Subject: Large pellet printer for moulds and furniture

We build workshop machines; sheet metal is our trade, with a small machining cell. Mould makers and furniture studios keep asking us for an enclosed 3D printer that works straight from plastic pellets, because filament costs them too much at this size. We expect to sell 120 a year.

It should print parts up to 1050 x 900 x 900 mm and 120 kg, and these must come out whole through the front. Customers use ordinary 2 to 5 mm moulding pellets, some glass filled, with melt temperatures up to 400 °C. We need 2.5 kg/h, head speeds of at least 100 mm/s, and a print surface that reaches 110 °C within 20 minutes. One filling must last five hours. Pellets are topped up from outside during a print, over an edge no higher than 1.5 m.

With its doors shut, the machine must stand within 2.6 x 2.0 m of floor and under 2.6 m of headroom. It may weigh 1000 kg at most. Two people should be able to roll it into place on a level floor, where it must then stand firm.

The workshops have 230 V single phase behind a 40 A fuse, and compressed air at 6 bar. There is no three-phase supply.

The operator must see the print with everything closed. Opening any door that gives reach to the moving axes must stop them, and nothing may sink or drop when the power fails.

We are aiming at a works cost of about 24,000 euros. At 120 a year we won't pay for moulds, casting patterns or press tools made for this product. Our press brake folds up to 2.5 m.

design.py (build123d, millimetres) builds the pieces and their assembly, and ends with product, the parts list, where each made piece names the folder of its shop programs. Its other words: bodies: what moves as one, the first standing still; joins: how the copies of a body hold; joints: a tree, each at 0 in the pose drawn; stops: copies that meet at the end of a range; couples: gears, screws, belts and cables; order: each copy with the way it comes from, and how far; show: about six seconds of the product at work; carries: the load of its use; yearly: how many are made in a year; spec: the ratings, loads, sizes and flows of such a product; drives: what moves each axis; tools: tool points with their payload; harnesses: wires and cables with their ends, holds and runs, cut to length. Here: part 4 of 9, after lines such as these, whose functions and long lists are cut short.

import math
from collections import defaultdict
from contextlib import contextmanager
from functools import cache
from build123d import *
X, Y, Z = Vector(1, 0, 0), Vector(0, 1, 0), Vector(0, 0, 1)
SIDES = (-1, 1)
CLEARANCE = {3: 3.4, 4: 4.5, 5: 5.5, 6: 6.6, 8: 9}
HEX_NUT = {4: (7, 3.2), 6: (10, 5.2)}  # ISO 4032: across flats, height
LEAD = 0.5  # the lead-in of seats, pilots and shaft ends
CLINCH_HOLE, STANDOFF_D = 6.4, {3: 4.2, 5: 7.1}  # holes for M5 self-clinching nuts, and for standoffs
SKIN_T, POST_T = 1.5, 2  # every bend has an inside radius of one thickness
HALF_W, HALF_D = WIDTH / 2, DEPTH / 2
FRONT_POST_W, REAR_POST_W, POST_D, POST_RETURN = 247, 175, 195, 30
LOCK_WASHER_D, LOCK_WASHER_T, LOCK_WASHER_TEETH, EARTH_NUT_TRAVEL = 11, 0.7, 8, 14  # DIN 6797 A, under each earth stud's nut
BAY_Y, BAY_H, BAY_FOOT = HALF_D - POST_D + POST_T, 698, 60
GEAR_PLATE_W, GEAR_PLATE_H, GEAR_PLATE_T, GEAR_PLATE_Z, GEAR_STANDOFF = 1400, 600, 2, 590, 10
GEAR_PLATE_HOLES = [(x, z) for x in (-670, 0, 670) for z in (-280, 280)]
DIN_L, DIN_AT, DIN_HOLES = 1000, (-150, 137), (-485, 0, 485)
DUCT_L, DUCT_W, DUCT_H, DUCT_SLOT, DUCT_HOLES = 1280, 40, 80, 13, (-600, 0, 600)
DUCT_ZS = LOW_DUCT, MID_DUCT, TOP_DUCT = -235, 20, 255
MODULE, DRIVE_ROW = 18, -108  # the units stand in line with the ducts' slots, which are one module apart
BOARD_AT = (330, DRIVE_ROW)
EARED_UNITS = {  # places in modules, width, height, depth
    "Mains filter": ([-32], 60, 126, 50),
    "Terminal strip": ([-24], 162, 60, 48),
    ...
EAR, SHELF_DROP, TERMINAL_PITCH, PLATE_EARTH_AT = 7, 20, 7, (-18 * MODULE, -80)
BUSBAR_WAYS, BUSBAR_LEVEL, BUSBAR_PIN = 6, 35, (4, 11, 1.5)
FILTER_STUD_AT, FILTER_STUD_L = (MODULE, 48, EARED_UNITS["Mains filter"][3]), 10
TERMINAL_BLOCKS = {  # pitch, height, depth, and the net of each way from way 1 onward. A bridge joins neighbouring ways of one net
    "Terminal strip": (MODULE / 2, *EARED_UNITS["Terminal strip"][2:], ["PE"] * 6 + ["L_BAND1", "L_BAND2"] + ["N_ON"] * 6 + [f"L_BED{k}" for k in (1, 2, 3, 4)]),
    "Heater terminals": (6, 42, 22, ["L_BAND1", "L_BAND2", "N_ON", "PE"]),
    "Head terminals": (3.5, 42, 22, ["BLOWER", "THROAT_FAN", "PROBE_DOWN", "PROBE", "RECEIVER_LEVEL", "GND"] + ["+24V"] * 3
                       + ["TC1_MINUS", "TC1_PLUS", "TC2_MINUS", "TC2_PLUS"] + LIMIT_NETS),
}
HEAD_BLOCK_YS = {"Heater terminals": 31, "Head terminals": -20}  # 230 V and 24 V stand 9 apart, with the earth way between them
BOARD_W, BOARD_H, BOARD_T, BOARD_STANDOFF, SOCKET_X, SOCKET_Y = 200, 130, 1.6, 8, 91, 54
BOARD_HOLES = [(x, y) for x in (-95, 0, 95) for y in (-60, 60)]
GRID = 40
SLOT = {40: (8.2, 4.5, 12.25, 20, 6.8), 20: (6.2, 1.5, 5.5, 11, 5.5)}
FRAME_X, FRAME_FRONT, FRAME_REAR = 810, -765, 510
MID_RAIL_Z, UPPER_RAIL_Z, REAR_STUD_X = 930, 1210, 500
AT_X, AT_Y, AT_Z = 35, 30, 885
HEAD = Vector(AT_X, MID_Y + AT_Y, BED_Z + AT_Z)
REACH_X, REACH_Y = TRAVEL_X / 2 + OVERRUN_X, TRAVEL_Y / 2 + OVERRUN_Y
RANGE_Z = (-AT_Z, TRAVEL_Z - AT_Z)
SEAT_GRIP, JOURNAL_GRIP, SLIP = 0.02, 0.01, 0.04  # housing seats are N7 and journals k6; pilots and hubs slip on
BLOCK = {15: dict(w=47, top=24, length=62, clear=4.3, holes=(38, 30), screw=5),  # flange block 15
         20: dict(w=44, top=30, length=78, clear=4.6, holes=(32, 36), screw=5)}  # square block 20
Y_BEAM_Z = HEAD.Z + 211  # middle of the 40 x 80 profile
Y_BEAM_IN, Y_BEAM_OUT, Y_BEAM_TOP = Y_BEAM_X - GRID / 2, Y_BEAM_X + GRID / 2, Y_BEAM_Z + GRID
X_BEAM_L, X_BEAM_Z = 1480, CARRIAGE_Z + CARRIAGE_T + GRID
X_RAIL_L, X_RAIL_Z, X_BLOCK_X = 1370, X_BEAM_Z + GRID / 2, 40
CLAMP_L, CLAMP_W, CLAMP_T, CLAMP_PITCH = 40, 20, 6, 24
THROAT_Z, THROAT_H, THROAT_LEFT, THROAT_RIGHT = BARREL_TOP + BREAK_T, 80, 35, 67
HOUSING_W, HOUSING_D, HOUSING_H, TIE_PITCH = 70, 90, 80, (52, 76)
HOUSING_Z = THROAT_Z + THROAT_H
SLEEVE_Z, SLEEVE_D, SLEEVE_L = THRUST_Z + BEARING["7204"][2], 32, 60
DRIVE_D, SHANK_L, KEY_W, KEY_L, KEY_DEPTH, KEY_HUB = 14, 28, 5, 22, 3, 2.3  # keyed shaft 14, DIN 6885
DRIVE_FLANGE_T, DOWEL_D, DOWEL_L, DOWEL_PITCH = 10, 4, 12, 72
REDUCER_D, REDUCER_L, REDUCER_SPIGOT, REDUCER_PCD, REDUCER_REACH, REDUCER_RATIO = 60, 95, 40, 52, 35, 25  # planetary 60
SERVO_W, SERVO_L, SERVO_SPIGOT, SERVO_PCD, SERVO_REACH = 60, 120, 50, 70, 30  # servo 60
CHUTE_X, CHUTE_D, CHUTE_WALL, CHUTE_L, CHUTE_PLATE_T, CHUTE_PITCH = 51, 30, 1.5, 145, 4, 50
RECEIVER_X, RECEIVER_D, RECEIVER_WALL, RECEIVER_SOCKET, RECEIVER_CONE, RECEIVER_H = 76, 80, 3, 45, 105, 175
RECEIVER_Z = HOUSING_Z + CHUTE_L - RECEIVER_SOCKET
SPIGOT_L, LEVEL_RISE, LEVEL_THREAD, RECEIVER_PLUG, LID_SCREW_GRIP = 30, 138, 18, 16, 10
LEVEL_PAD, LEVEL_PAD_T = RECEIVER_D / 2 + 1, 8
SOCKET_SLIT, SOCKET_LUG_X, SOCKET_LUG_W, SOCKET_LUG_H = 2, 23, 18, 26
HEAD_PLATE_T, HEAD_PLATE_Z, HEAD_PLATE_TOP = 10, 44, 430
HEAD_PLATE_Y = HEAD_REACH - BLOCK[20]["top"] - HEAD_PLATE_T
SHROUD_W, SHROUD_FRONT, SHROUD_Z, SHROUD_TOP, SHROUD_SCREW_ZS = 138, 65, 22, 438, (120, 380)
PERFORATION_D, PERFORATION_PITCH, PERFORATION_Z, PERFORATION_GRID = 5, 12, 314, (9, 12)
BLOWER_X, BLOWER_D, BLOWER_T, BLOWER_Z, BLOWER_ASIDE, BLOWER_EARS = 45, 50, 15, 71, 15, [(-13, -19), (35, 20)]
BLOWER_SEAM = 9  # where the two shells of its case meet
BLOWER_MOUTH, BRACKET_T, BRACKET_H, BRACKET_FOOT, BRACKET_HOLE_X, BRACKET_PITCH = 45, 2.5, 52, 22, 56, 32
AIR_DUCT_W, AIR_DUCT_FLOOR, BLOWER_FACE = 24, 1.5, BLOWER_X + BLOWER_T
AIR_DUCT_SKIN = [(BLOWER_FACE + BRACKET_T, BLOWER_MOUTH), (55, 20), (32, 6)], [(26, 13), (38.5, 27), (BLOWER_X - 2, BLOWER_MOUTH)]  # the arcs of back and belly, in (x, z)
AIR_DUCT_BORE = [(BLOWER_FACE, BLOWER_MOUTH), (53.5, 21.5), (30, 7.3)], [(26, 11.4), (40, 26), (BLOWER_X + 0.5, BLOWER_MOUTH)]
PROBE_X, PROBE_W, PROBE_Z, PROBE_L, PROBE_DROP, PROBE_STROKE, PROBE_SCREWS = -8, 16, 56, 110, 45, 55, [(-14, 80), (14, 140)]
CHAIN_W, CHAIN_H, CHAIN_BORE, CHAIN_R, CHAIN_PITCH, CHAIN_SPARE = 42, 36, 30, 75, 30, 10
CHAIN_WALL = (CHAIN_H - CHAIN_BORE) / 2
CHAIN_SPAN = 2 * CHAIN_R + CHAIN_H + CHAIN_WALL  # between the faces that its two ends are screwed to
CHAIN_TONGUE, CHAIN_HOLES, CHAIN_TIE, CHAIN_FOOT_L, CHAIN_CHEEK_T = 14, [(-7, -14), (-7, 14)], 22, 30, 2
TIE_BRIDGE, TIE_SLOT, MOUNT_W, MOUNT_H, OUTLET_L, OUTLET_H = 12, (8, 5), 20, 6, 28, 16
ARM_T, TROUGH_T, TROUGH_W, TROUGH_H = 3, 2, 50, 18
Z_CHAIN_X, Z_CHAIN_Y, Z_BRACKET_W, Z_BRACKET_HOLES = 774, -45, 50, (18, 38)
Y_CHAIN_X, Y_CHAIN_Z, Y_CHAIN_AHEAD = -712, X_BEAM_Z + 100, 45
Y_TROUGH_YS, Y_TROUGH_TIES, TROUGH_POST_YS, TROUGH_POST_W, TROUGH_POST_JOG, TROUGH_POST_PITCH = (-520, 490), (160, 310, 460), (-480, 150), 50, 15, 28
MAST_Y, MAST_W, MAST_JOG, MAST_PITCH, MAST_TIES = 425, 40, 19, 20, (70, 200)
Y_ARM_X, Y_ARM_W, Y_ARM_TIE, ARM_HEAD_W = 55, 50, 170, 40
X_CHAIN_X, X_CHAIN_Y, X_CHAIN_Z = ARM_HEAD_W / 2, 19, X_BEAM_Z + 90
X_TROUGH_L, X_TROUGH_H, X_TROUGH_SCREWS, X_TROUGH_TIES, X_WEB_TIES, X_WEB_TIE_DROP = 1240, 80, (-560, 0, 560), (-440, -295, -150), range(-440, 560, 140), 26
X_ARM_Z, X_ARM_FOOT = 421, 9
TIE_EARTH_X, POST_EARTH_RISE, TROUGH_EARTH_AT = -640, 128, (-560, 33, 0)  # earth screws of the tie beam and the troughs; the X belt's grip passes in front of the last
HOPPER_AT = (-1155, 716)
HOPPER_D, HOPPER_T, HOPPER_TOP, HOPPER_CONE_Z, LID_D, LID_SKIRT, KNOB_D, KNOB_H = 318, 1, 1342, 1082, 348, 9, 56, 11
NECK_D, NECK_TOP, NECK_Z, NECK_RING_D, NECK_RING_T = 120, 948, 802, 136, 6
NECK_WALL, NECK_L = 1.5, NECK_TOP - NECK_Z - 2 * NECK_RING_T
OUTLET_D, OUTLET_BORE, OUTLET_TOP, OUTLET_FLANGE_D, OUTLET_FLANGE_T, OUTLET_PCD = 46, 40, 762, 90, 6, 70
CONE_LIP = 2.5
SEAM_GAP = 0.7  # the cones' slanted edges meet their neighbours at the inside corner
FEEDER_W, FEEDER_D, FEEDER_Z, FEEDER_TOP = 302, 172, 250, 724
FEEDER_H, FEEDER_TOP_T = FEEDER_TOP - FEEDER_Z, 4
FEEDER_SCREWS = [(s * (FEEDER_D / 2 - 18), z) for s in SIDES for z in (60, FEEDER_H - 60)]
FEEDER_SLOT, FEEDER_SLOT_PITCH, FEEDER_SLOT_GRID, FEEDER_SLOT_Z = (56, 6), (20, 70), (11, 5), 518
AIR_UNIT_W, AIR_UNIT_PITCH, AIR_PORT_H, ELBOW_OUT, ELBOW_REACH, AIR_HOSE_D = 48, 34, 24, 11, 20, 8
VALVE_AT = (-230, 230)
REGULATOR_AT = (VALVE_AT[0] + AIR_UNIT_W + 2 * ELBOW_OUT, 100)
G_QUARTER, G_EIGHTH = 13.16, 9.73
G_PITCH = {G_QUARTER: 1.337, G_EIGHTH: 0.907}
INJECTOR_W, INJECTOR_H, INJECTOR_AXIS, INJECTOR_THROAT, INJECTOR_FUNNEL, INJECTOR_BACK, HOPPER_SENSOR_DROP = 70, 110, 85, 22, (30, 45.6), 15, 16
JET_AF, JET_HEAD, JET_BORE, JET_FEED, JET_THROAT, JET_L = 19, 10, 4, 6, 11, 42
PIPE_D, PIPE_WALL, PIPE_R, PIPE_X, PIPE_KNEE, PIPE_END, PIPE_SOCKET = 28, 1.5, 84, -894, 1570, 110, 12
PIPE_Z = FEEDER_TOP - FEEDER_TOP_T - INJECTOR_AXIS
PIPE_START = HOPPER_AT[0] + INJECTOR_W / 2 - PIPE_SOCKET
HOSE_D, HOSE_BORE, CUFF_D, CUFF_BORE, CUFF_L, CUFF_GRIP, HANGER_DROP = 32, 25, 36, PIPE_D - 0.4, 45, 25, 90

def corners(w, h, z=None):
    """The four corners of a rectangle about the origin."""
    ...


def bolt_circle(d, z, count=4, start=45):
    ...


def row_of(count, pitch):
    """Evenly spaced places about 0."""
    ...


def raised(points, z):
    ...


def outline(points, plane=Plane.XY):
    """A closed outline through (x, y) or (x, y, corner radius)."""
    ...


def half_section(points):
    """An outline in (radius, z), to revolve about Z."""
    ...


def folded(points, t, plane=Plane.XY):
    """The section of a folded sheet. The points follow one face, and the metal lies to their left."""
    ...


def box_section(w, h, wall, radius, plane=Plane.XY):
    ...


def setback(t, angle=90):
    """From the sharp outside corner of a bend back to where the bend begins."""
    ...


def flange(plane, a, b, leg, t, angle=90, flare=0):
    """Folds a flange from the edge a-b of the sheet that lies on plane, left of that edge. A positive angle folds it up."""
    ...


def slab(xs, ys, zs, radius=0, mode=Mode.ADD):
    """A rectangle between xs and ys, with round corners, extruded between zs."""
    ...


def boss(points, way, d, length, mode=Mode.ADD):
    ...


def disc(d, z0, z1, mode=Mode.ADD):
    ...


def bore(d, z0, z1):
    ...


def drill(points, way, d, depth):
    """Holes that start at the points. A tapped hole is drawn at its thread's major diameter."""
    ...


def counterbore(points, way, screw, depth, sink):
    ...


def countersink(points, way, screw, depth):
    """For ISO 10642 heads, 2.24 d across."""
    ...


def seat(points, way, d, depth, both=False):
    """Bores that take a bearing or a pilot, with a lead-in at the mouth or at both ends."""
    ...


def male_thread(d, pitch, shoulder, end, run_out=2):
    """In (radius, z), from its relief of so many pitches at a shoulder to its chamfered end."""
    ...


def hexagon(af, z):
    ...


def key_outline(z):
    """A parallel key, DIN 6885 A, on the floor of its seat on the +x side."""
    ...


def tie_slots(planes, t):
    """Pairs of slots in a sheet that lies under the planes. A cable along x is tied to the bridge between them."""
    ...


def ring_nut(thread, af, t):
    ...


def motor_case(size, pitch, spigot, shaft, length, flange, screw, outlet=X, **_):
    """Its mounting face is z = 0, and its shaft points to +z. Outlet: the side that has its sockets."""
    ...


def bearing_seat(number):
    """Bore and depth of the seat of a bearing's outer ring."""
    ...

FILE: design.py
def make_thrust_housing():
    with BuildPart() as p:
        slab((-HOUSING_W / 2, HOUSING_W / 2), (-HOUSING_D / 2, HOUSING_D / 2), (0, HOUSING_H), 3)
        seat([(0, 0, 0)], Z, bearing_seat("7204")[0], SLEEVE_Z - HOUSING_Z)  # housing seat 7204: the melt's thrust bears on its shoulder
        bore(REDUCER_SPIGOT, 0, HOUSING_H)
        drill(corners(*TIE_PITCH, 0), Z, CLEARANCE[6], HOUSING_H)
        drill([(0, s * DOWEL_PITCH / 2, HOUSING_H) for s in SIDES], -Z, DOWEL_D, DOWEL_L - 3)
        drill([(-HOUSING_W / 2, *q) for block, y in HEAD_BLOCK_YS.items() for q in ears((y, HOUSING_H / 2), TERMINAL_BLOCKS[block][1])], X, 4, 7)
    return p.part


def make_drive_sleeve():
    with BuildPart() as p:
        revolve(half_section([(0, 0), (SLEEVE_D / 2 - 2, 0), (SLEEVE_D / 2, 2), (SLEEVE_D / 2, SLEEVE_L - LEAD), (SLEEVE_D / 2 - LEAD, SLEEVE_L), (0, SLEEVE_L)]), Axis.Z)
        seat([(0, 0, 0)], Z, DRIVE_D, SLEEVE_L, both=True)
        slab((0, DRIVE_D / 2 + KEY_HUB), (-KEY_W / 2, KEY_W / 2), (0, SLEEVE_L), mode=Mode.SUBTRACT)  # keyed hub 14
        drill([(0, 0, SHANK_L / 2)], X, 4, SLEEVE_D)
    return p.part


def make_parallel_key():
    with BuildPart() as p:
        extrude(key_outline(0), KEY_W, X)
    return p.part


def make_drive_flange():
    with BuildPart() as p:
        slab((-HOUSING_W / 2, HOUSING_W / 2), (-HOUSING_D / 2, HOUSING_D / 2), (0, DRIVE_FLANGE_T), 3)
        seat([(0, 0, DRIVE_FLANGE_T)], -Z, REDUCER_SPIGOT, DRIVE_FLANGE_T)  # planetary 60 mount
        counterbore(bolt_circle(REDUCER_PCD, 0), Z, 5, DRIVE_FLANGE_T, 5.5)
        drill(corners(*TIE_PITCH, 0), Z, CLEARANCE[6], DRIVE_FLANGE_T)
        drill([(0, s * DOWEL_PITCH / 2, 0) for s in SIDES], Z, DOWEL_D + SEAT_GRIP, DRIVE_FLANGE_T)
    return p.part


def make_reducer_case():
    with BuildPart() as p:
        disc(REDUCER_D - 0.2, 0, REDUCER_L - 30)
        disc(REDUCER_SPIGOT, -3, 0)
        slab((-SERVO_W / 2, SERVO_W / 2), (-SERVO_W / 2, SERVO_W / 2), (REDUCER_L - 30, REDUCER_L), 4)
        bore(DRIVE_D + 0.1, -3, 5)
        bore(30.1, 5, REDUCER_L - 8)
        bore(24.1, 5, REDUCER_L)
        bore(SERVO_SPIGOT, REDUCER_L - 3.5, REDUCER_L)
        drill(bolt_circle(REDUCER_PCD, 0), Z, 5, 10)
        drill(bolt_circle(SERVO_PCD, REDUCER_L), -Z, 5, 10)
    return p.part


def make_reducer_output():
    with BuildPart() as p:
        disc(DRIVE_D, -REDUCER_REACH, 5)
        disc(30, 5, 50)
        extrude(key_outline(SHANK_L / 2 - REDUCER_REACH), KEY_W, X, mode=Mode.SUBTRACT)
    return p.part


def make_reducer_input():
    with BuildPart() as p:
        disc(30, 50.1, REDUCER_L - 8)
        disc(24, 51, REDUCER_L - 4)
        bore(DRIVE_D, REDUCER_L - SERVO_REACH - 1, REDUCER_L)
    return p.part


def make_screw_motor_case():
    return motor_case(SERVO_W, SERVO_PCD / math.sqrt(2), SERVO_SPIGOT, DRIVE_D, SERVO_L, 8, 5, -X)


def make_screw_motor_shaft():
    with BuildPart() as p:
        disc(DRIVE_D, 1 - SERVO_L, SERVO_REACH)
    return p.part

def make_chute_plate():
    with BuildPart() as p:
        slab((HOUSING_W / 2 - CHUTE_X, THROAT_RIGHT - CHUTE_X), (-CHUTE_PITCH / 2 - 8, CHUTE_PITCH / 2 + 8), (0, CHUTE_PLATE_T), 3)
        bore(CHUTE_D - 2 * CHUTE_WALL, 0, CHUTE_PLATE_T)
        drill([(0, s * CHUTE_PITCH / 2, 0) for s in SIDES], Z, CLEARANCE[4], CHUTE_PLATE_T)
    return p.part


def make_chute():
    with BuildPart() as p:
        disc(CHUTE_D, CHUTE_PLATE_T, CHUTE_L)
        bore(CHUTE_D - 2 * CHUTE_WALL, 0, CHUTE_L)
    return p.part


def make_receiver():
    """The cup on the head that the feeder keeps full. It stands off centre, clear of the reducer, and its slit socket is clamped on the chute"""
    aside, screws, neck = RECEIVER_X - CHUTE_X, RECEIVER_H - RECEIVER_PLUG / 2, RECEIVER_SOCKET + RECEIVER_WALL
    with BuildPart() as p:
        boss([(aside, -RECEIVER_D / 2 - 0.5, screws)], Y, 10, RECEIVER_D + 1)
        for low, high, mode in ((CHUTE_D + 2 * RECEIVER_WALL, RECEIVER_D, Mode.ADD), (CHUTE_D - 2 * CHUTE_WALL, RECEIVER_D - 2 * RECEIVER_WALL, Mode.SUBTRACT)):
            with BuildSketch(Plane.XY.offset(neck)):
                Circle(low / 2)
            with BuildSketch(Plane((aside, 0, RECEIVER_CONE))):
                Circle(high / 2)
            loft(mode=mode)
            disc(low, 0, neck, mode)
            boss([(aside, 0, RECEIVER_CONE)], Z, high, RECEIVER_H - RECEIVER_CONE, mode)
        boss([(aside, LEVEL_PAD, LEVEL_RISE)], -Y, 30, LEVEL_PAD_T)
        slab((0, SOCKET_LUG_X + 7), (-SOCKET_LUG_W / 2, SOCKET_LUG_W / 2), (0, SOCKET_LUG_H), 2)
        bore(CHUTE_D, 0, RECEIVER_SOCKET)
        drill([(aside, 0, LEVEL_RISE)], Y, LEVEL_THREAD + 0.5, RECEIVER_D)  # sensor M18 x 1
        slab((0, 2 * SOCKET_LUG_X), (-SOCKET_SLIT / 2, SOCKET_SLIT / 2), (0, SOCKET_LUG_H), mode=Mode.SUBTRACT)
        slab((CHUTE_D / 6, CHUTE_D), (-CHUTE_D, CHUTE_D), (SOCKET_LUG_H, SOCKET_LUG_H + SOCKET_SLIT), mode=Mode.SUBTRACT)
        drill([(SOCKET_LUG_X, -SOCKET_LUG_W / 2, SOCKET_LUG_H / 2)], Y, CLEARANCE[4], SOCKET_LUG_W)
        drill([(aside, -RECEIVER_D, screws)], Y, CLEARANCE[4], 2 * RECEIVER_D)
    return p.part


def make_receiver_lid():
    """A plug with the hose's spigot. The conveying air leaves by slits that hold the pellets back"""
    plug, flats = RECEIVER_D - 2 * RECEIVER_WALL - 0.2, RECEIVER_D + 1 - 2 * LID_SCREW_GRIP
    with BuildPart() as p:
        disc(plug, -RECEIVER_PLUG, 0)
        with BuildSketch():
            Circle(plug / 2 - 2)
            Rectangle(plug, flats, mode=Mode.INTERSECT)
        extrude(amount=RECEIVER_WALL - RECEIVER_PLUG, mode=Mode.SUBTRACT)
        revolve(half_section([(0, -RECEIVER_PLUG), (PIPE_D / 2 + 6, -RECEIVER_PLUG), (PIPE_D / 2, 6 - RECEIVER_PLUG), (PIPE_D / 2, SPIGOT_L - 2), (PIPE_D / 2 - 0.6, SPIGOT_L), (0, SPIGOT_L)]), Axis.Z)
        bore(PIPE_D - 4, -RECEIVER_PLUG, SPIGOT_L)
        with BuildSketch():
            with PolarLocations(24, 24):
                Rectangle(10, 1.2)
        extrude(amount=-RECEIVER_PLUG, mode=Mode.SUBTRACT)
        for s in SIDES:
            drill([(0, s * flats / 2, -RECEIVER_PLUG / 2)], Y * s, CLEARANCE[4], LID_SCREW_GRIP)
    return p.part


def make_hose_cuff():
    """An end of the pellet hose. The spigot's mouth is z = 0"""
    tip = CUFF_L - CUFF_GRIP
    with BuildPart() as p:
        revolve(half_section([(CUFF_BORE / 2, -CUFF_GRIP), (CUFF_D / 2, -CUFF_GRIP, 1), (CUFF_D / 2, 0), (HOSE_D / 2 + 1, tip), (HOSE_BORE / 2, tip), (CUFF_BORE / 2, 0)]), Axis.Z)
    return p.part


def make_hose_clamp():
    with BuildPart() as p:
        disc(CUFF_D + 1.2, -4.5, 4.5)
        slab((0, CUFF_D / 2 + 10), (-7, 7), (-6, 6), 2)
        boss([(CUFF_D / 2 + 5.5, 0, 0)], Y, 7, 15)
        bore(CUFF_D - 0.4, -6, 6)
    return p.part


def make_level_sensor():
    with BuildPart() as p:
        disc(LEVEL_THREAD, -12, 40)
        extrude(hexagon(24, 0), 4)
    return p.part


def make_level_sensor_nut():
    return ring_nut(LEVEL_THREAD, 24, 4)


def make_shroud():
    half, back = SHROUD_W / 2, HEAD_PLATE_Y + HEAD_PLATE_T
    across, up = PERFORATION_GRID
    with BuildPart() as p:
        extrude(folded([(-half, back), (-half, -SHROUD_FRONT), (half, -SHROUD_FRONT), (half, back)], SKIN_T, Plane.XY.offset(SHROUD_Z)), SHROUD_TOP - SHROUD_Z, Z)
        with BuildSketch(Plane((0, -SHROUD_FRONT, PERFORATION_Z), X, Y)):
            for fewer in (0, 1):
                with GridLocations(PERFORATION_PITCH, PERFORATION_PITCH, across - fewer, up - fewer):
                    Circle(PERFORATION_D / 2)
        extrude(amount=SKIN_T, mode=Mode.SUBTRACT)
        drill([(-half, HEAD_PLATE_Y + HEAD_PLATE_T / 2, z) for z in SHROUD_SCREW_ZS], X, CLEARANCE[4], SHROUD_W)
    return p.part


def make_blower_bracket():
    """Turned over, it serves the other side: hence two pairs of tapped holes."""
    with BuildPart() as p:
        extrude(folded([(BLOWER_X + BRACKET_FOOT, HEAD_PLATE_Y), (BLOWER_X - BRACKET_T, HEAD_PLATE_Y), (BLOWER_X - BRACKET_T, -42)], BRACKET_T), BRACKET_H / 2, both=True)
        drill([(BRACKET_HOLE_X, HEAD_PLATE_Y, s * BRACKET_PITCH / 2) for s in SIDES], -Y, CLEARANCE[4], BRACKET_T)
        drill([(BLOWER_X, s * y, s * z) for s in SIDES for y, z in BLOWER_EARS], -X, 3, BRACKET_T)
    return p.part


def make_blower():
    """A 50 x 15 radial blower on x = 0. It draws in from +x and blows down."""
    mouth = BLOWER_MOUTH - BLOWER_Z
    with BuildPart() as p:
        for wall, mode in ((0, Mode.ADD), (1.2, Mode.SUBTRACT)):
            with BuildSketch(Plane.YZ.offset(wall)):
                with Locations((BLOWER_ASIDE, 0)):
                    Circle(BLOWER_D / 2 - wall)
                with Locations((-0.25, mouth / 2)):
                    Rectangle(20 - 2 * wall, -mouth)
                if not wall:
                    with Locations(BLOWER_EARS):
                        Circle(4)
            extrude(amount=BLOWER_T - 2 * wall, mode=mode)
        with BuildSketch(Plane.YZ.offset(BLOWER_SEAM)):  # the seam
            with Locations((BLOWER_ASIDE, 0)):
                Circle(BLOWER_D / 2)
                Circle(BLOWER_D / 2 - 0.3, mode=Mode.SUBTRACT)
            with Locations((-0.25, mouth / 2)):
                Rectangle(20, -mouth, mode=Mode.SUBTRACT)
            with Locations(BLOWER_EARS):
                Circle(4, mode=Mode.SUBTRACT)
        extrude(amount=0.3, mode=Mode.SUBTRACT)
        rim = BLOWER_ASIDE + BLOWER_D / 2
        slab((BLOWER_SEAM - 5, BLOWER_SEAM + 1), (rim - 0.8, rim + 0.8), (-4, 4))  # the snap tab across it, and its window
        slab((BLOWER_SEAM - 3.5, BLOWER_SEAM - 1), (rim + 0.1, rim + 0.8), (-2, 2), mode=Mode.SUBTRACT)
        drill([(BLOWER_T, BLOWER_ASIDE, 0)], -X, 32, 2)
        boss([(0, BLOWER_ASIDE, 0)], X, 22, BLOWER_T - 2)
        drill([(0, y, z) for y, z in BLOWER_EARS], X, CLEARANCE[3], BLOWER_T)
    return p.part


def between_arcs(back, belly, y=0):
    with BuildSketch(Plane.XZ.offset(-y)) as s:
        with BuildLine():
            ThreePointArc(*back)
            Line(back[-1], belly[0])
            ThreePointArc(*belly)
            Line(belly[-1], back[0])
        make_face()
    return s.sketch


def make_blower_duct():
    """Turns the blower's air in toward the nozzle. A metal channel with a cover, as no printed plastic bears the heater beside it"""
    (y, z), floor, rim = BLOWER_EARS[0], -AIR_DUCT_W / 2, AIR_DUCT_W / 2 - BRACKET_T
    low, high = BLOWER_Z + z - 5, BLOWER_Z + z + 5
    with BuildPart() as p:
        extrude(between_arcs(*AIR_DUCT_SKIN, rim), rim - floor, -Y)
        extrude(between_arcs(*AIR_DUCT_BORE, rim), rim - floor - AIR_DUCT_FLOOR, -Y, mode=Mode.SUBTRACT)
        extrude(outline([(floor, BLOWER_MOUTH), (rim, BLOWER_MOUTH), (rim, high), (y - 5, high), (y - 5, low), (floor, low)], Plane.YZ.offset(BLOWER_FACE)), BRACKET_T, X)
        drill([(BLOWER_FACE, y, BLOWER_Z + z)], X, CLEARANCE[3], BRACKET_T)
    return p.part


def make_duct_cover():
    with BuildPart() as p:
        extrude(between_arcs(*AIR_DUCT_SKIN, AIR_DUCT_W / 2), BRACKET_T, -Y)
    return p.part


def make_probe_case():
    """Lies against the back of the head plate, which is y = -PROBE_W / 2."""
    with BuildPart() as p:
        slab((-PROBE_W / 2, PROBE_W / 2), (-PROBE_W / 2, PROBE_W / 2), (PROBE_Z, PROBE_Z + PROBE_L))
        slab((-20, 20), (-PROBE_W / 2, 3 - PROBE_W / 2), (PROBE_Z + 14, PROBE_Z + PROBE_L - 16))
        bore(8.1, PROBE_Z, PROBE_Z + 20)
        slab((-5.05, 5.05), (-5.05, 5.05), (PROBE_Z + 20, PROBE_Z + 30 + PROBE_STROKE), mode=Mode.SUBTRACT)
        drill([(x, -PROBE_W / 2, z) for x, z in PROBE_SCREWS], Y, CLEARANCE[4], 3)
    return p.part


def make_probe_plunger():
    with BuildPart() as p:
        slab((-5.5, 5.5), (-5.5, 5.5), (2 - PROBE_DROP, 0), 1)
        disc(3, -PROBE_DROP, 0)
        disc(8, 0, PROBE_Z + 20)
        slab((-5, 5), (-5, 5), (PROBE_Z + 20, PROBE_Z + 30))
    return p.part


# ---------------------------------------------------------------- hopper and feeder

def plain_ring(outside, inside, height):
    with BuildPart() as p:
        disc(outside, 0, height)
        bore(inside, 0, height)
    return p.part


def sheet_cone(hole, large, height):
    """Stands on a flat lip round the hole at its small end; the other sizes are those of its outside."""
    heel = hole / 2 + CONE_LIP
    slope = math.atan2(height, large / 2 - heel)
    rim = (large / 2 - HOPPER_T * math.sin(slope), height + HOPPER_T * math.cos(slope))
    with BuildPart() as p:
        revolve(half_section([(hole / 2, 0), (heel, 0, 3 * HOPPER_T), (large / 2, height), rim, (heel - HOPPER_T * math.tan(slope / 2), HOPPER_T, 2 * HOPPER_T), (hole / 2, HOPPER_T)]), Axis.Z)
    return p.part


def make_hopper_shell():
    return plain_ring(HOPPER_D, HOPPER_D - 2 * HOPPER_T, HOPPER_TOP - HOPPER_CONE_Z - POST_T)


def make_hopper_rim():
    return plain_ring(LID_D - 3, HOPPER_D - 2 * HOPPER_T, POST_T)


def make_hopper_cone():
    return sheet_cone(NECK_D - 2 * NECK_WALL, HOPPER_D, HOPPER_CONE_Z - NECK_TOP - SEAM_GAP)


def make_neck_ring():
    return plain_ring(NECK_RING_D, NECK_D - 2 * NECK_WALL, NECK_RING_T)


def make_hopper_neck():
    return plain_ring(NECK_D, NECK_D - 2 * NECK_WALL, NECK_L)


def make_neck_cone():
    return sheet_cone(OUTLET_BORE, NECK_D, NECK_Z - OUTLET_TOP - SEAM_GAP)


def make_hopper_outlet():
    top = OUTLET_TOP - FEEDER_TOP
    with BuildPart() as p:
        revolve(half_section([(OUTLET_BORE / 2, 0), (OUTLET_FLANGE_D / 2, 0), (OUTLET_FLANGE_D / 2, OUTLET_FLANGE_T), (OUTLET_D / 2, OUTLET_FLANGE_T, 2), (OUTLET_D / 2, top), (OUTLET_BORE / 2, top)]), Axis.Z)
        drill(bolt_circle(OUTLET_PCD, 0), Z, CLEARANCE[5], OUTLET_FLANGE_T)
    return p.part


def make_hopper_lid():
    with BuildPart() as p:
        revolve(folded([(LID_D / 2, -LID_SKIRT), (LID_D / 2, HOPPER_T), (CLEARANCE[5] / 2, HOPPER_T)], HOPPER_T, Plane.XZ), Axis.Z)
    return p.part


def make_lid_knob():
    with BuildPart() as p:
        revolve(half_section([(0, 0), (12, 0), (12, 5), (KNOB_D / 2, 7), (KNOB_D / 2, KNOB_H, 2), (0, KNOB_H)]), Axis.Z)
        bore(5, 0, 7.6)
    return p.part


def feeder_wall(side):
    """Front or back of the feeder's case, with flanges toward the post (x = 0) and toward the cover."""
    far, face, edge = POST_T - FEEDER_W, side * FEEDER_D / 2, side * (FEEDER_D / 2 - POST_RETURN)
    extrude(folded([(0, edge), (0, face), (far, face), (far, edge)][::side], POST_T), FEEDER_H - FEEDER_TOP_T, Z)
    drill([(0, y, z) for y, z in FEEDER_SCREWS if y * side > 0], -X, CLINCH_HOLE, FEEDER_W)


def make_feeder_front():
    with BuildPart() as p:
        feeder_wall(-1)
        with BuildSketch(Plane((-FEEDER_W / 2, -FEEDER_D / 2, FEEDER_SLOT_Z - FEEDER_Z), X, Y)):
            with GridLocations(*FEEDER_SLOT_PITCH, *FEEDER_SLOT_GRID):
                SlotOverall(*FEEDER_SLOT, rotation=90)
        extrude(amount=POST_T, mode=Mode.SUBTRACT)
    return p.part


def make_feeder_back():
    with BuildPart() as p:
        feeder_wall(1)
        drill([(x + s * AIR_UNIT_PITCH / 2, FEEDER_D / 2, z) for x, z in (VALVE_AT, REGULATOR_AT) for s in SIDES], -Y, CLEARANCE[4], POST_T)
    return p.part


def make_feeder_top():
    outlet = Vector(HOPPER_AT[0] + HALF_W, 0, 0)
    with BuildPart() as p:
        slab((POST_T - FEEDER_W, 0), (-FEEDER_D / 2, FEEDER_D / 2), (-FEEDER_TOP_T, 0), 2 * POST_T)
        drill([outlet], -Z, OUTLET_BORE, FEEDER_TOP_T)
        drill([outlet + q for q in bolt_circle(OUTLET_PCD, 0)], -Z, CLEARANCE[5], FEEDER_TOP_T)
    return p.part


def make_feeder_cover():
    with BuildPart() as p:
        slab((-FEEDER_D / 2, FEEDER_D / 2), (0, FEEDER_H), (0, POST_T), 4)
        drill(raised(FEEDER_SCREWS, 0), Z, CLEARANCE[5], POST_T)
    return p.part


def make_injector():
    """Pellets fall in from the top past the level sensor, and the air jet drives them out into the pipe at +x"""
    half, throat = INJECTOR_W / 2, INJECTOR_THROAT / 2
    with BuildPart() as p:
        slab((-half, half), (-half, half), (-INJECTOR_H, 0))
        revolve(half_section([(0, 0), (OUTLET_BORE / 2, 0), (OUTLET_BORE / 2, -INJECTOR_FUNNEL[0]), (throat, -INJECTOR_FUNNEL[1]), (throat, -INJECTOR_AXIS), (0, -INJECTOR_AXIS)]), Axis.Z, mode=Mode.SUBTRACT)
        drill([(half, 0, -INJECTOR_AXIS)], -X, PIPE_D - 2 * PIPE_WALL, half + INJECTOR_BACK)
        seat([(half, 0, -INJECTOR_AXIS)], -X, PIPE_D + 0.1, PIPE_SOCKET)
        drill([(-half, 0, -INJECTOR_AXIS)], X, G_QUARTER, half)  # G1/4 port
        drill([(half, 0, -HOPPER_SENSOR_DROP)], -X, LEVEL_THREAD, half)  # sensor M18 x 1
        drill([(half - PIPE_SOCKET / 2, 0, -INJECTOR_H)], Z, 6, INJECTOR_H - INJECTOR_AXIS)
        drill(bolt_circle(OUTLET_PCD, 0), -Z, 5, 15)
    return p.part


def make_air_jet():
    with BuildPart() as p:
        revolve(half_section([(0, 0), *male_thread(G_QUARTER, G_PITCH[G_QUARTER], 0, -14, 3), (5, -15), (5, 8 - JET_L), (3, -JET_L), (0, -JET_L)]), Axis.Z)  # G1/4 male
        extrude(hexagon(JET_AF, 0), JET_HEAD)
        bore(JET_BORE, -JET_L, 0)
        revolve(half_section([(0, JET_THROAT - JET_L), (JET_FEED / 2, JET_THROAT + 1.1 - JET_L), (JET_FEED / 2, JET_HEAD), (0, JET_HEAD)]), Axis.Z, mode=Mode.SUBTRACT)
        bore(G_EIGHTH, JET_HEAD - 7, JET_HEAD)  # G1/8 port
    return p.part


def make_air_elbow(thread):
    """Screws in along -z, and takes the hose from +x"""
    with BuildPart() as p:
        disc(thread, -0.55 * thread, 0)
        extrude(hexagon(round(thread + 4), 0), 3.5)
        disc(13, 0, ELBOW_OUT + 7.5)
        boss([(0, 0, ELBOW_OUT)], X, 14, ELBOW_REACH)
        bore(6, -thread, ELBOW_OUT)
        drill([(-3.5, 0, ELBOW_OUT)], X, AIR_HOSE_D, ELBOW_REACH + 3.5)  # push-in 8
    return p.part


def make_air_inlet():
    """Screws in along -z, with its coupling plug toward +x"""
    with BuildPart() as p:
        disc(G_QUARTER, -8, 0)
        slab((-9, 12), (-9, 9), (0, 2 * ELBOW_OUT), 2)
        for d, length in ((12, 22), (10, 32)):
            boss([(0, 0, ELBOW_OUT)], X, d, length)
        bore(7, -8, ELBOW_OUT)
        drill([(-4, 0, ELBOW_OUT)], X, 7.2, 36)
    return p.part


PIPE_PATH = [Vector(0, 0, 0), Vector(PIPE_X - PIPE_START, 0, 0), Vector(PIPE_X - PIPE_START, 0, PIPE_KNEE - PIPE_Z)]
PIPE_OUT = (X + Z).normalized()
PIPE_MOUTH = Vector(PIPE_START, HOPPER_AT[1], PIPE_Z) + PIPE_PATH[-1] + PIPE_OUT * PIPE_END
RECEIVER_MOUTH = HEAD + (RECEIVER_X, 0, RECEIVER_Z + RECEIVER_H + SPIGOT_L)


def make_feed_pipe():
    with BuildPart() as p:
        with BuildLine():
            FilletPolyline(*PIPE_PATH, PIPE_PATH[-1] + PIPE_OUT * PIPE_END, radius=PIPE_R)
        with BuildSketch(Plane.YZ):
            Circle(PIPE_D / 2)
            Circle(PIPE_D / 2 - PIPE_WALL, mode=Mode.SUBTRACT)
        sweep()
    return p.part


def air_unit_body():
    """The block of a valve or regulator: tapped from behind on z = 0, with a G1/4 port at each side."""
    slab((-AIR_UNIT_W / 2, AIR_UNIT_W / 2), (-18, 18), (0, 44), 3)
    drill([(s * AIR_UNIT_PITCH / 2, 0, 0) for s in SIDES], Z, 4, 8)
    drill([(-AIR_UNIT_W / 2, 0, AIR_PORT_H)], X, G_QUARTER, AIR_UNIT_W)


def make_air_valve():
    with BuildPart() as p:
        air_unit_body()
        slab((-15, 15), (18, 62), (8, 40), 3)
    return p.part


def make_air_regulator():
    with BuildPart() as p:
        air_unit_body()
        boss([(0, 18, 24)], Y, 30, 45)
        boss([(0, -18, 24)], -Y, 36, 70)
        disc(40, 44, 66)
    return p.part


# ---------------------------------------------------------------- electrical bay: the plate's face is z = 0

def ears(centre, h):
    """The screws above and below a unit that is h high."""
    return [(centre[0], centre[1] + s * (h / 2 + EAR)) for s in SIDES]


GEAR_FACE = Plane((0, BAY_Y + GEAR_STANDOFF + GEAR_PLATE_T, GEAR_PLATE_Z), -X, Y)
GEAR_EARS = [q for places, _, h, _ in EARED_UNITS.values() for k in places for q in ears((k * MODULE, DRIVE_ROW), h)]
DIN_SCREWS = [(DIN_AT[0] + x, DIN_AT[1]) for x in DIN_HOLES]
DUCT_SCREWS = [(x, z) for z in DUCT_ZS for x in DUCT_HOLES]
BOARD_SCREWS = [(BOARD_AT[0] + u, BOARD_AT[1] + v) for u, v in BOARD_HOLES]


def make_gear_plate():
    with BuildPart() as p:
        with BuildSketch():
            RectangleRounded(GEAR_PLATE_W, GEAR_PLATE_H, 6)
            for holes, d in ((GEAR_PLATE_HOLES, CLEARANCE[5]), (GEAR_EARS + DIN_SCREWS + DUCT_SCREWS, 4), ([PLATE_EARTH_AT], 5), (BOARD_SCREWS, STANDOFF_D[3])):
                with Locations(holes):
                    Circle(d / 2, mode=Mode.SUBTRACT)
        extrude(amount=-GEAR_PLATE_T)
    return p.part


def make_din_rail():
    with BuildPart() as p:  # 35 x 7.5, EN 60715
        extrude(folded([(-17.5, 6.5), (-13.5, 6.5), (-13.5, 0), (13.5, 0), (13.5, 6.5), (17.5, 6.5)], 1, Plane.YZ), DIN_L / 2, both=True)
        drill([(x, 0, 0) for x in DIN_HOLES], Z, CLEARANCE[4], 1)
    return p.part


def make_rail_unit(w, h, depth, toggle=False, combed=False):
    """A unit that grips the DIN rail, with a terminal shelf above and below."""
    shelf = [(h / 2, 3), (h / 2, depth - SHELF_DROP), (h / 2 - 18, depth - SHELF_DROP), (h / 2 - 18, depth)]
    claw = [(15, 3), (15, 6.5), (17.5, 6.5), (17.5, 7.5)]
    half = claw[::-1] + shelf
    with BuildPart() as p:
        extrude(outline(half + [(-u, v) for u, v in half[::-1]], Plane.YZ), w / 2, both=True)
        with BuildSketch(Plane.XY.offset(depth - SHELF_DROP)):  # the terminals' screws lie sunk
            with GridLocations(MODULE, h - 18, max(1, int(w // MODULE)), 2):
                Circle(3.5)
        extrude(amount=-6, mode=Mode.SUBTRACT)
        if toggle:
            slab((2 - w / 2, w / 2 - 2), (2, 8), (depth, depth + 10))
        if combed:  # the cage clamp for a busbar's pin
            with Locations((0, (h - BUSBAR_PIN[1]) / 2, BUSBAR_LEVEL)):
                Box(*BUSBAR_PIN, mode=Mode.SUBTRACT)
    return p.part


def make_busbar():
    """Its pins stand in the breakers' upper terminals, which open on y = 0."""
    with BuildPart() as p:
        slab((-MODULE / 2, (BUSBAR_WAYS - 0.5) * MODULE), (0, 14), (BUSBAR_LEVEL - 3, BUSBAR_LEVEL + 3))
        with Locations([(k * MODULE, -BUSBAR_PIN[1] / 2, BUSBAR_LEVEL) for k in range(BUSBAR_WAYS)]):
            Box(*BUSBAR_PIN)
    return p.part


def make_cable_duct():
    with BuildPart() as p:
        extrude(box_section(DUCT_W, DUCT_H, SKIN_T, 2, Plane((0, 0, DUCT_H / 2), Y, X)), DUCT_L / 2, both=True)
        with BuildSketch(Plane((0, 0, DUCT_H / 2), X, Y)):
            with GridLocations(MODULE, 0, DUCT_L // MODULE, 1):
                Rectangle(DUCT_SLOT, DUCT_H - 8)
        extrude(amount=DUCT_W, both=True, mode=Mode.SUBTRACT)
        counterbore([(x, 0, DUCT_H) for x in DUCT_HOLES], -Z, 4, DUCT_H, SKIN_T)
    return p.part


def make_eared_unit(w, h, depth):
    """A drive, filter or terminal block, on a base that is screwed down above and below it."""
    with BuildPart() as p:
        slab((-w / 2, w / 2), (-h / 2 - EAR - 6, h / 2 + EAR + 6), (0, 3), 2)
        slab((-w / 2, w / 2), (-h / 2, h / 2), (0, depth), 2)
        drill(raised(ears((0, 0), h), 0), Z, CLEARANCE[4], 3)
    return p.part


def make_terminal_block(pitch, h, depth, nets):
    """A row of feed-through ways along x, each with a screw above and below, and their bridges between the screws."""
    xs = row_of(len(nets), pitch)
    with BuildPart() as p:
        add(make_eared_unit(len(nets) * pitch, h, depth))
        drill([(x, s * h / 4, depth) for x in xs for s in SIDES], -Z, 2 * pitch / 3, 6)
        for net in [net for net in dict.fromkeys(nets) if nets.count(net) > 1]:
            first = xs[nets.index(net)]
            slab((first - pitch / 3, first + (nets.count(net) - 2 / 3) * pitch), (-2, 2), (depth, depth + 1))
    return p.part


def make_mains_filter():
    with BuildPart() as p:
        add(make_eared_unit(*EARED_UNITS["Mains filter"][1:]))
        with BuildSketch(Plane(FILTER_STUD_AT)):  # earth stud M6
            Circle(3)
        extrude(amount=FILTER_STUD_L)
    return p.part


def make_controller_board():
    with BuildPart() as p:
        with BuildSketch():
            RectangleRounded(BOARD_W, BOARD_H, 3)
            with Locations(BOARD_HOLES):
                Circle(1.6, mode=Mode.SUBTRACT)
        extrude(amount=BOARD_T)
    return p.part


# ---------------------------------------------------------------- energy chains and their brackets

def energy_chain(offset, reach):
    """Its fixed mouth is the origin, and its legs run along x. The moving mouth stands at offset, and goes as far as reach."""
    bend, far = (offset + reach + CHAIN_SPARE) / 2, 2 * CHAIN_R
    with BuildPart() as p:
        with BuildLine() as middle:
            Line((0, 0), (bend, 0))
            ThreePointArc((bend, 0), (bend + CHAIN_R, CHAIN_R), (bend, far))
            Line((bend, far), (offset, far))
        with BuildSketch(Plane.YZ):
            Rectangle(CHAIN_H, CHAIN_W)
            Rectangle(CHAIN_BORE, CHAIN_BORE, mode=Mode.SUBTRACT)
        sweep()
        way = middle.wire()
        links = round(way.length / CHAIN_PITCH)
        with BuildSketch():  # open between the links' cross bars
            with Locations([Plane(way @ ((k + 0.5) / links), way % ((k + 0.5) / links), Z) for k in range(links)]):
                Rectangle(CHAIN_PITCH / 2, CHAIN_H + 4)
        extrude(amount=CHAIN_BORE / 2 - 1, both=True, mode=Mode.SUBTRACT)
        slab((-CHAIN_TONGUE, 0), (-CHAIN_H / 2, -CHAIN_BORE / 2), (-CHAIN_W / 2, CHAIN_W / 2))
        drill([(u, -CHAIN_H / 2, v) for u, v in CHAIN_HOLES], Y, CLEARANCE[4], CHAIN_WALL)
    return p.part


def make_chain_end():
    """A chain's moving end, with its foot on z = 0: the cheeks take the last link, and the cables are tied to the foot."""
    inside = CHAIN_W / 2 + 0.2
    outside = inside + CHAIN_CHEEK_T
    with BuildPart() as p:
        with BuildSketch(Plane.XZ):
            with Locations((0, CHAIN_H / 2)):
                RectangleRounded(2 * CHAIN_TONGUE + CHAIN_PITCH / 2, CHAIN_H, 12)
        extrude(amount=outside, both=True)
        slab((-CHAIN_FOOT_L, CHAIN_FOOT_L), (-inside, inside), (0, CHAIN_H), mode=Mode.SUBTRACT)
        slab((-CHAIN_FOOT_L, CHAIN_TONGUE), (-outside, outside), (0, CHAIN_WALL))
        countersink(raised(CHAIN_HOLES, CHAIN_WALL), -Z, 4, CHAIN_WALL)
        tie_slots([Plane((-CHAIN_TIE, 0, CHAIN_WALL))], CHAIN_WALL)
    return p.part


def make_x_chain():
    return energy_chain(AT_X, REACH_X)


def make_y_chain():
    return energy_chain(-AT_Y, REACH_Y)


def make_z_chain():
    offset = Y_BEAM_Z - MID_RAIL_Z - GRID / 4
    return energy_chain(offset, offset + RANGE_Z[1])


def chain_seat(plane, t):
    """Takes a chain's end: the plane's origin lies under its mouth, and x points into the chain."""
    drill([plane.from_local_coords(q) for q in CHAIN_HOLES], -plane.z_dir, 4, t)
    tie_slots([Plane(plane.location * Pos(-CHAIN_TIE, 0))], t)


def z_chain_bracket(out):
    """Stands on a profile's face, x = 0, and holds an end of the chain so far out from it."""
    w = Z_BRACKET_W
    with BuildPart() as p:
        extrude(folded([(0, w), (0, 0), (out + CHAIN_W / 2, 0)], ARM_T), w / 2, both=True)
        drill([(0, y, 0) for y in Z_BRACKET_HOLES], X, CLEARANCE[5], ARM_T)
        chain_seat(Plane((out, 0, w / 2), Z, -Y), ARM_T)
    return p.part


def make_z_chain_bracket():
    return z_chain_bracket(FRAME_X - GRID / 4 - Z_CHAIN_X)


def make_z_tow_bracket():
    return z_chain_bracket(Z_CHAIN_X - Y_BEAM_OUT)


def make_y_trough():
    half, low = TROUGH_W / 2, -TROUGH_T
    with BuildPart() as p:
        section = folded([(-half, low + TROUGH_H), (-half, low), (half, low), (half, low + TROUGH_H)], TROUGH_T, Plane.XZ.offset(-Y_TROUGH_YS[0]))
        extrude(section, Y_TROUGH_YS[1] - Y_TROUGH_YS[0], Y)
        chain_seat(Plane((0, 0, 0), -Y, Z), TROUGH_T)
        tie_slots([Plane((0, y, 0), Y, Z) for y in Y_TROUGH_TIES], TROUGH_T)
    return p.part


def make_trough_post():
    """Stands on the left Y beam's lower slot, steps out round the carriage, and reaches in under the trough."""
    top, jog = Y_CHAIN_Z - TROUGH_T - ARM_T - Y_BEAM_Z + GRID / 2, -TROUGH_POST_JOG
    with BuildPart() as p:
        line = [(0, -15), (0, 20), (jog, 50), (jog, top), (Y_CHAIN_X + Y_BEAM_OUT + TROUGH_W / 2 - setback(TROUGH_T), top)]
        extrude(folded(line, ARM_T, Plane.XZ), TROUGH_POST_W / 2, both=True)
        drill([(0, s * TROUGH_POST_PITCH / 2, 0) for s in SIDES], -X, CLEARANCE[5], ARM_T)
        drill([(jog, 0, POST_EARTH_RISE)], -X, 4, ARM_T)
    return p.part


def make_cable_mast():
    """Stands on the left Y beam's lower slot, and holds the cables clear of the X beam's end on their way up to the trough."""
    with BuildPart() as p:
        extrude(folded([(0, -12), (0, 20), (-MAST_JOG, 50), (-MAST_JOG, MAST_TIES[-1] + 12)], ARM_T, Plane.XZ), MAST_W / 2, both=True)
        drill([(0, s * MAST_PITCH / 2, 0) for s in SIDES], -X, CLEARANCE[5], ARM_T)
        tie_slots([Plane((-MAST_JOG - ARM_T, 0, z), Z, -X) for z in MAST_TIES], ARM_T)
    return p.part


def make_y_tow_arm():
    """Rises from the back of the X beam beside the chain. Its top is folded forward, and reaches sideways over the chain. Its y is the height."""
    top, near, far = Y_CHAIN_Z + CHAIN_SPAN - X_BEAM_Z, Y_ARM_X - Y_ARM_W / 2, Y_ARM_X + Y_ARM_W / 2
    edge, mouth, root, tip = top - ARM_T, ARM_T + GRID + Y_CHAIN_AHEAD, 4 * ARM_T, -ARM_HEAD_W / 2
    with BuildPart() as p:
        extrude(outline([(near, -35, 4), (far, -35, 4), (far, edge), (near, edge)]), ARM_T, Z)
        flange(Plane.XY, (far, edge), (near, edge), root - setback(ARM_T), ARM_T)
        extrude(outline([(near, root), (far, root), (far, mouth, 4), (tip, mouth, 4), (tip, mouth - ARM_HEAD_W, 4)], Plane.XZ.offset(-top)), ARM_T, Y)
        drill([(Y_ARM_X, s * GRID / 2, 0) for s in SIDES], Z, CLEARANCE[5], ARM_T)
        tie_slots([Plane((Y_ARM_X, Y_ARM_TIE, ARM_T))], ARM_T)
        chain_seat(Plane((0, top, mouth), Z, -Y), ARM_T)
    return p.part


def make_x_trough():
    """A shelf for the chain over the X belt, on a web that is screwed to the back of the beam."""
    back = GRID + TROUGH_T
    with BuildPart() as p:
        extrude(folded([(back, -X_TROUGH_H), (back, 0), (-TROUGH_T, 0)], TROUGH_T, Plane.YZ), X_TROUGH_L / 2, both=True)
        drill([(x, GRID, X_RAIL_Z - X_CHAIN_Z) for x in X_TROUGH_SCREWS], Y, CLEARANCE[5], TROUGH_T)
        chain_seat(Plane((X_CHAIN_X, X_CHAIN_Y, 0)), TROUGH_T)
        drill([TROUGH_EARTH_AT], -Z, 4, TROUGH_T)
        tie_slots([Plane((x, X_CHAIN_Y, 0)) for x in X_TROUGH_TIES], TROUGH_T)
        tie_slots([Plane((x, back, -X_WEB_TIE_DROP), X, Y) for x in X_WEB_TIES], TROUGH_T)
    return p.part

def make_x_tow_arm():
    """Rises from the back of the head plate, y = 0, and reaches back over the chain."""
    top, middle = X_CHAIN_Z + CHAIN_SPAN - HEAD.Z - X_ARM_Z, BLOCK[20]["top"] + X_CHAIN_Y
    with BuildPart() as p:
        extrude(folded([(ARM_T, -X_ARM_FOOT), (ARM_T, top), (middle + ARM_HEAD_W / 2, top)], ARM_T, Plane.YZ), ARM_HEAD_W / 2, both=True)
        drill([(s * CLAMP_PITCH / 2, 0, 0) for s in SIDES], Y, CLEARANCE[4], ARM_T)
        chain_seat(Plane((X_CHAIN_X, middle, top), X, -Z), ARM_T)
    return p.part


def make_tie_mount(foot=False):
    """A bridge that a tie passes either way. With a foot it twists into a profile's slot, which runs along x; without, it is stuck on."""
    neck, lip = SLOT[GRID][0] - 0.2, SLOT[GRID][1]
    with BuildPart() as p:
        slab((-MOUNT_W / 2, MOUNT_W / 2), (-MOUNT_W / 2, MOUNT_W / 2), (0, 2), 2)
        slab((-6, 6), (-6, 6), (0, MOUNT_H), 1)
        with BuildSketch(Plane.XY.offset(2)):
            for turn in (0, 90):
                Rectangle(MOUNT_W, 6, turn)
        extrude(amount=2, mode=Mode.SUBTRACT)
        if foot:
            disc(neck, -lip, 0)
            slab((-neck / 2, neck / 2), (-7, 7), (-lip - 2, -lip), 2)
    return p.part


# ---------------------------------------------------------------- standard parts

CAP_HEAD = {3: (5.5, 2.5), 4: (7, 3), 5: (8.5, 4), 6: (10, 5), 8: (13, 6)}  # across, key
BUTTON_HEAD = {3: (5.7, 2), 4: (7.6, 2.5), 5: (9.5, 3), 6: (10.5, 4), 8: (14, 5)}


def make_cap_screw(d, length):
    head, key = CAP_HEAD[d]
    with BuildPart() as p:
        revolve(half_section([(0, -length), (d / 2, -length), (d / 2, 0), (head / 2, 0), (head / 2, d), (0, d)]), Axis.Z)
        extrude(hexagon(key, d), -0.55 * d, mode=Mode.SUBTRACT)
    return p.part


def make_button_screw(d, length):
    head, key = BUTTON_HEAD[d]
    with BuildPart() as p:
        revolve(half_section([(0, -length), (d / 2, -length), (d / 2, 0), (head / 2, 0), (head / 2, 0.08 * d), (0.42 * head, 0.27 * d), (0.4 * d, 0.55 * d), (0, 0.55 * d)]), Axis.Z)
        extrude(hexagon(key, 0.55 * d), -0.35 * d, mode=Mode.SUBTRACT)
    return p.part


def make_countersunk_screw(d, length):
    with BuildPart() as p:
        revolve(half_section([(0, -length), (d / 2, -length), (d / 2, -0.62 * d), (1.12 * d, 0), (0, 0)]), Axis.Z)
        extrude(hexagon(BUTTON_HEAD[d][1], 0), -0.4 * d, mode=Mode.SUBTRACT)
    return p.part


def make_set_screw(d, length):
    with BuildPart() as p:
        disc(d, -length, 0)
        extrude(hexagon(d / 2, 0), -0.5 * d, mode=Mode.SUBTRACT)
    return p.part


def make_nut(d):
    return ring_nut(d, *HEX_NUT[d])


def make_nut_with_lock_washer():
    """For the earth studs: its captive toothed washer bites into the lug at z = 0"""
    flats, height = HEX_NUT[6]
    with BuildPart() as p:
        with BuildSketch():
            Circle(LOCK_WASHER_D / 2)
            with PolarLocations(LOCK_WASHER_D / 2, LOCK_WASHER_TEETH):
                Rectangle(2.4, 1.5, mode=Mode.SUBTRACT)
        extrude(amount=LOCK_WASHER_T)
        extrude(hexagon(flats, LOCK_WASHER_T), height)
        bore(6, 0, LOCK_WASHER_T + height)
    return p.part


def make_dowel():
    with BuildPart() as p:
        disc(DOWEL_D, 0, DOWEL_L)
        chamfer(p.edges().filter_by(GeomType.CIRCLE), 0.4)
    return p.part


def make_clinch_nut():
    with BuildPart() as p:
        revolve(half_section([(2.5, -0.9), (CLINCH_HOLE / 2, -0.9), (CLINCH_HOLE / 2, 0), (4.35, 0), (4.35, 2), (2.5, 2)]), Axis.Z)
    return p.part


def make_clinch_stud(d, length):
    with BuildPart() as p:
        disc(d, 0, length)
    return p.part


def make_standoff(thread, length):
    return plain_ring(STANDOFF_D[thread], thread, length)


# ================================================================ where each copy stands, in the order of assembly

PLACES, BODY_OF, STANDARD = defaultdict(list), {}, {}
ORDER, JOINS, JOINTS, STOPS, COUPLES, DRIVES = [], [], [], [], [], []
BENCHES, SLOT_NUTS, SLOT_NUT_SIZES, GRID_OF, BALL_SCREWS, CHAIN_SEATS, EARTH_STUDS, EARTH_SCREWS = [ORDER], {}, {}, {}, {}, {}, {}, []
# Through 5:1 on pulleys of 20 teeth, the head is 3 times the X rotor's inertia, and the beam 4 times the Y rotor's.
BELT_AXIS = {"rated": 150, "peak": 250, "speed": 200, "brake": False}  # the drives' current gives 0.52 N m at 600 rpm, and 0.87 N m at most
LIFT_THRUST = 3400  # a side: 3.5 N m at 360 rpm on a lead of 5, less the friction of belts, bearings and nuts
STANDARD_NAMES = {"ISO4762": "Cap screw", "ISO7380": "Button screw", "ISO10642": "Countersunk screw", "ISO4026": "Set screw", "ISO4032": "Nut", "ISO2338": "Dowel",
                  "CLINCH": "Clinch nut", "STUD": "Clinch stud", "STANDOFF": "Standoff"}


def frame(origin, z=Z, x=None):
    return Plane(origin=Vector(origin), x_dir=x, z_dir=z).location


def quadrant(sx, sy, origin, t):
    """The place of a flat piece, t thick, whose x and y point to those sides: turned over where it has to be."""
    return frame(Vector(origin) + Z * t * (sx != sy), Z * sx * sy, X * sx)


def place_of(copy):
    piece, _, number = copy.rpartition("-")
    return PLACES[piece][int(number) - 1]


def on(copy, points):
    """Points of a copy, in the product's coordinates."""
    return [(place_of(copy) * Pos(Vector(q))).position for q in points]


def xyz(vector):
    return [round(v, 4) + 0.0 for v in Vector(vector)]


def copies(piece, places, body="frame"):
    names = []
    for place in places if isinstance(places, list) else [places]:
        PLACES[piece].append(place)
        names.append(f"{piece}-{len(PLACES[piece])}")
        BODY_OF[names[-1]] = body
    return names


def step(names, way=Z, travel=60, **how):
    BENCHES[-1].append({"put": names, **(how or {"from": xyz(way), "travel": travel})})


def put(piece, places, way=Z, travel=60, body="frame", **how):
    """A step of assembly. It gives the copy's name, or a list of names for a list of places."""
    names = copies(piece, places, body)
    step(names, way, travel, **how)
    return names if isinstance(places, list) else names[0]


def put_unit(parts, place, way=Z, travel=60):
    """The parts of one bought unit, as {piece: body}, in one step."""
    names = [copies(piece, place, body)[0] for piece, body in parts.items()]
    step(names, way, travel)
    return names


@contextmanager
def aside(name, way=Z, travel=100):
    """What is put meanwhile is built on a bench, and then goes in as one."""
    BENCHES.append([])
    yield
    steps = BENCHES.pop()
    BENCHES[-1].append({"group": name, "steps": steps})
    step(["@" + name], way, travel)


def join(how, first, *others):
    JOINS.extend([first, other, how] for other in others)
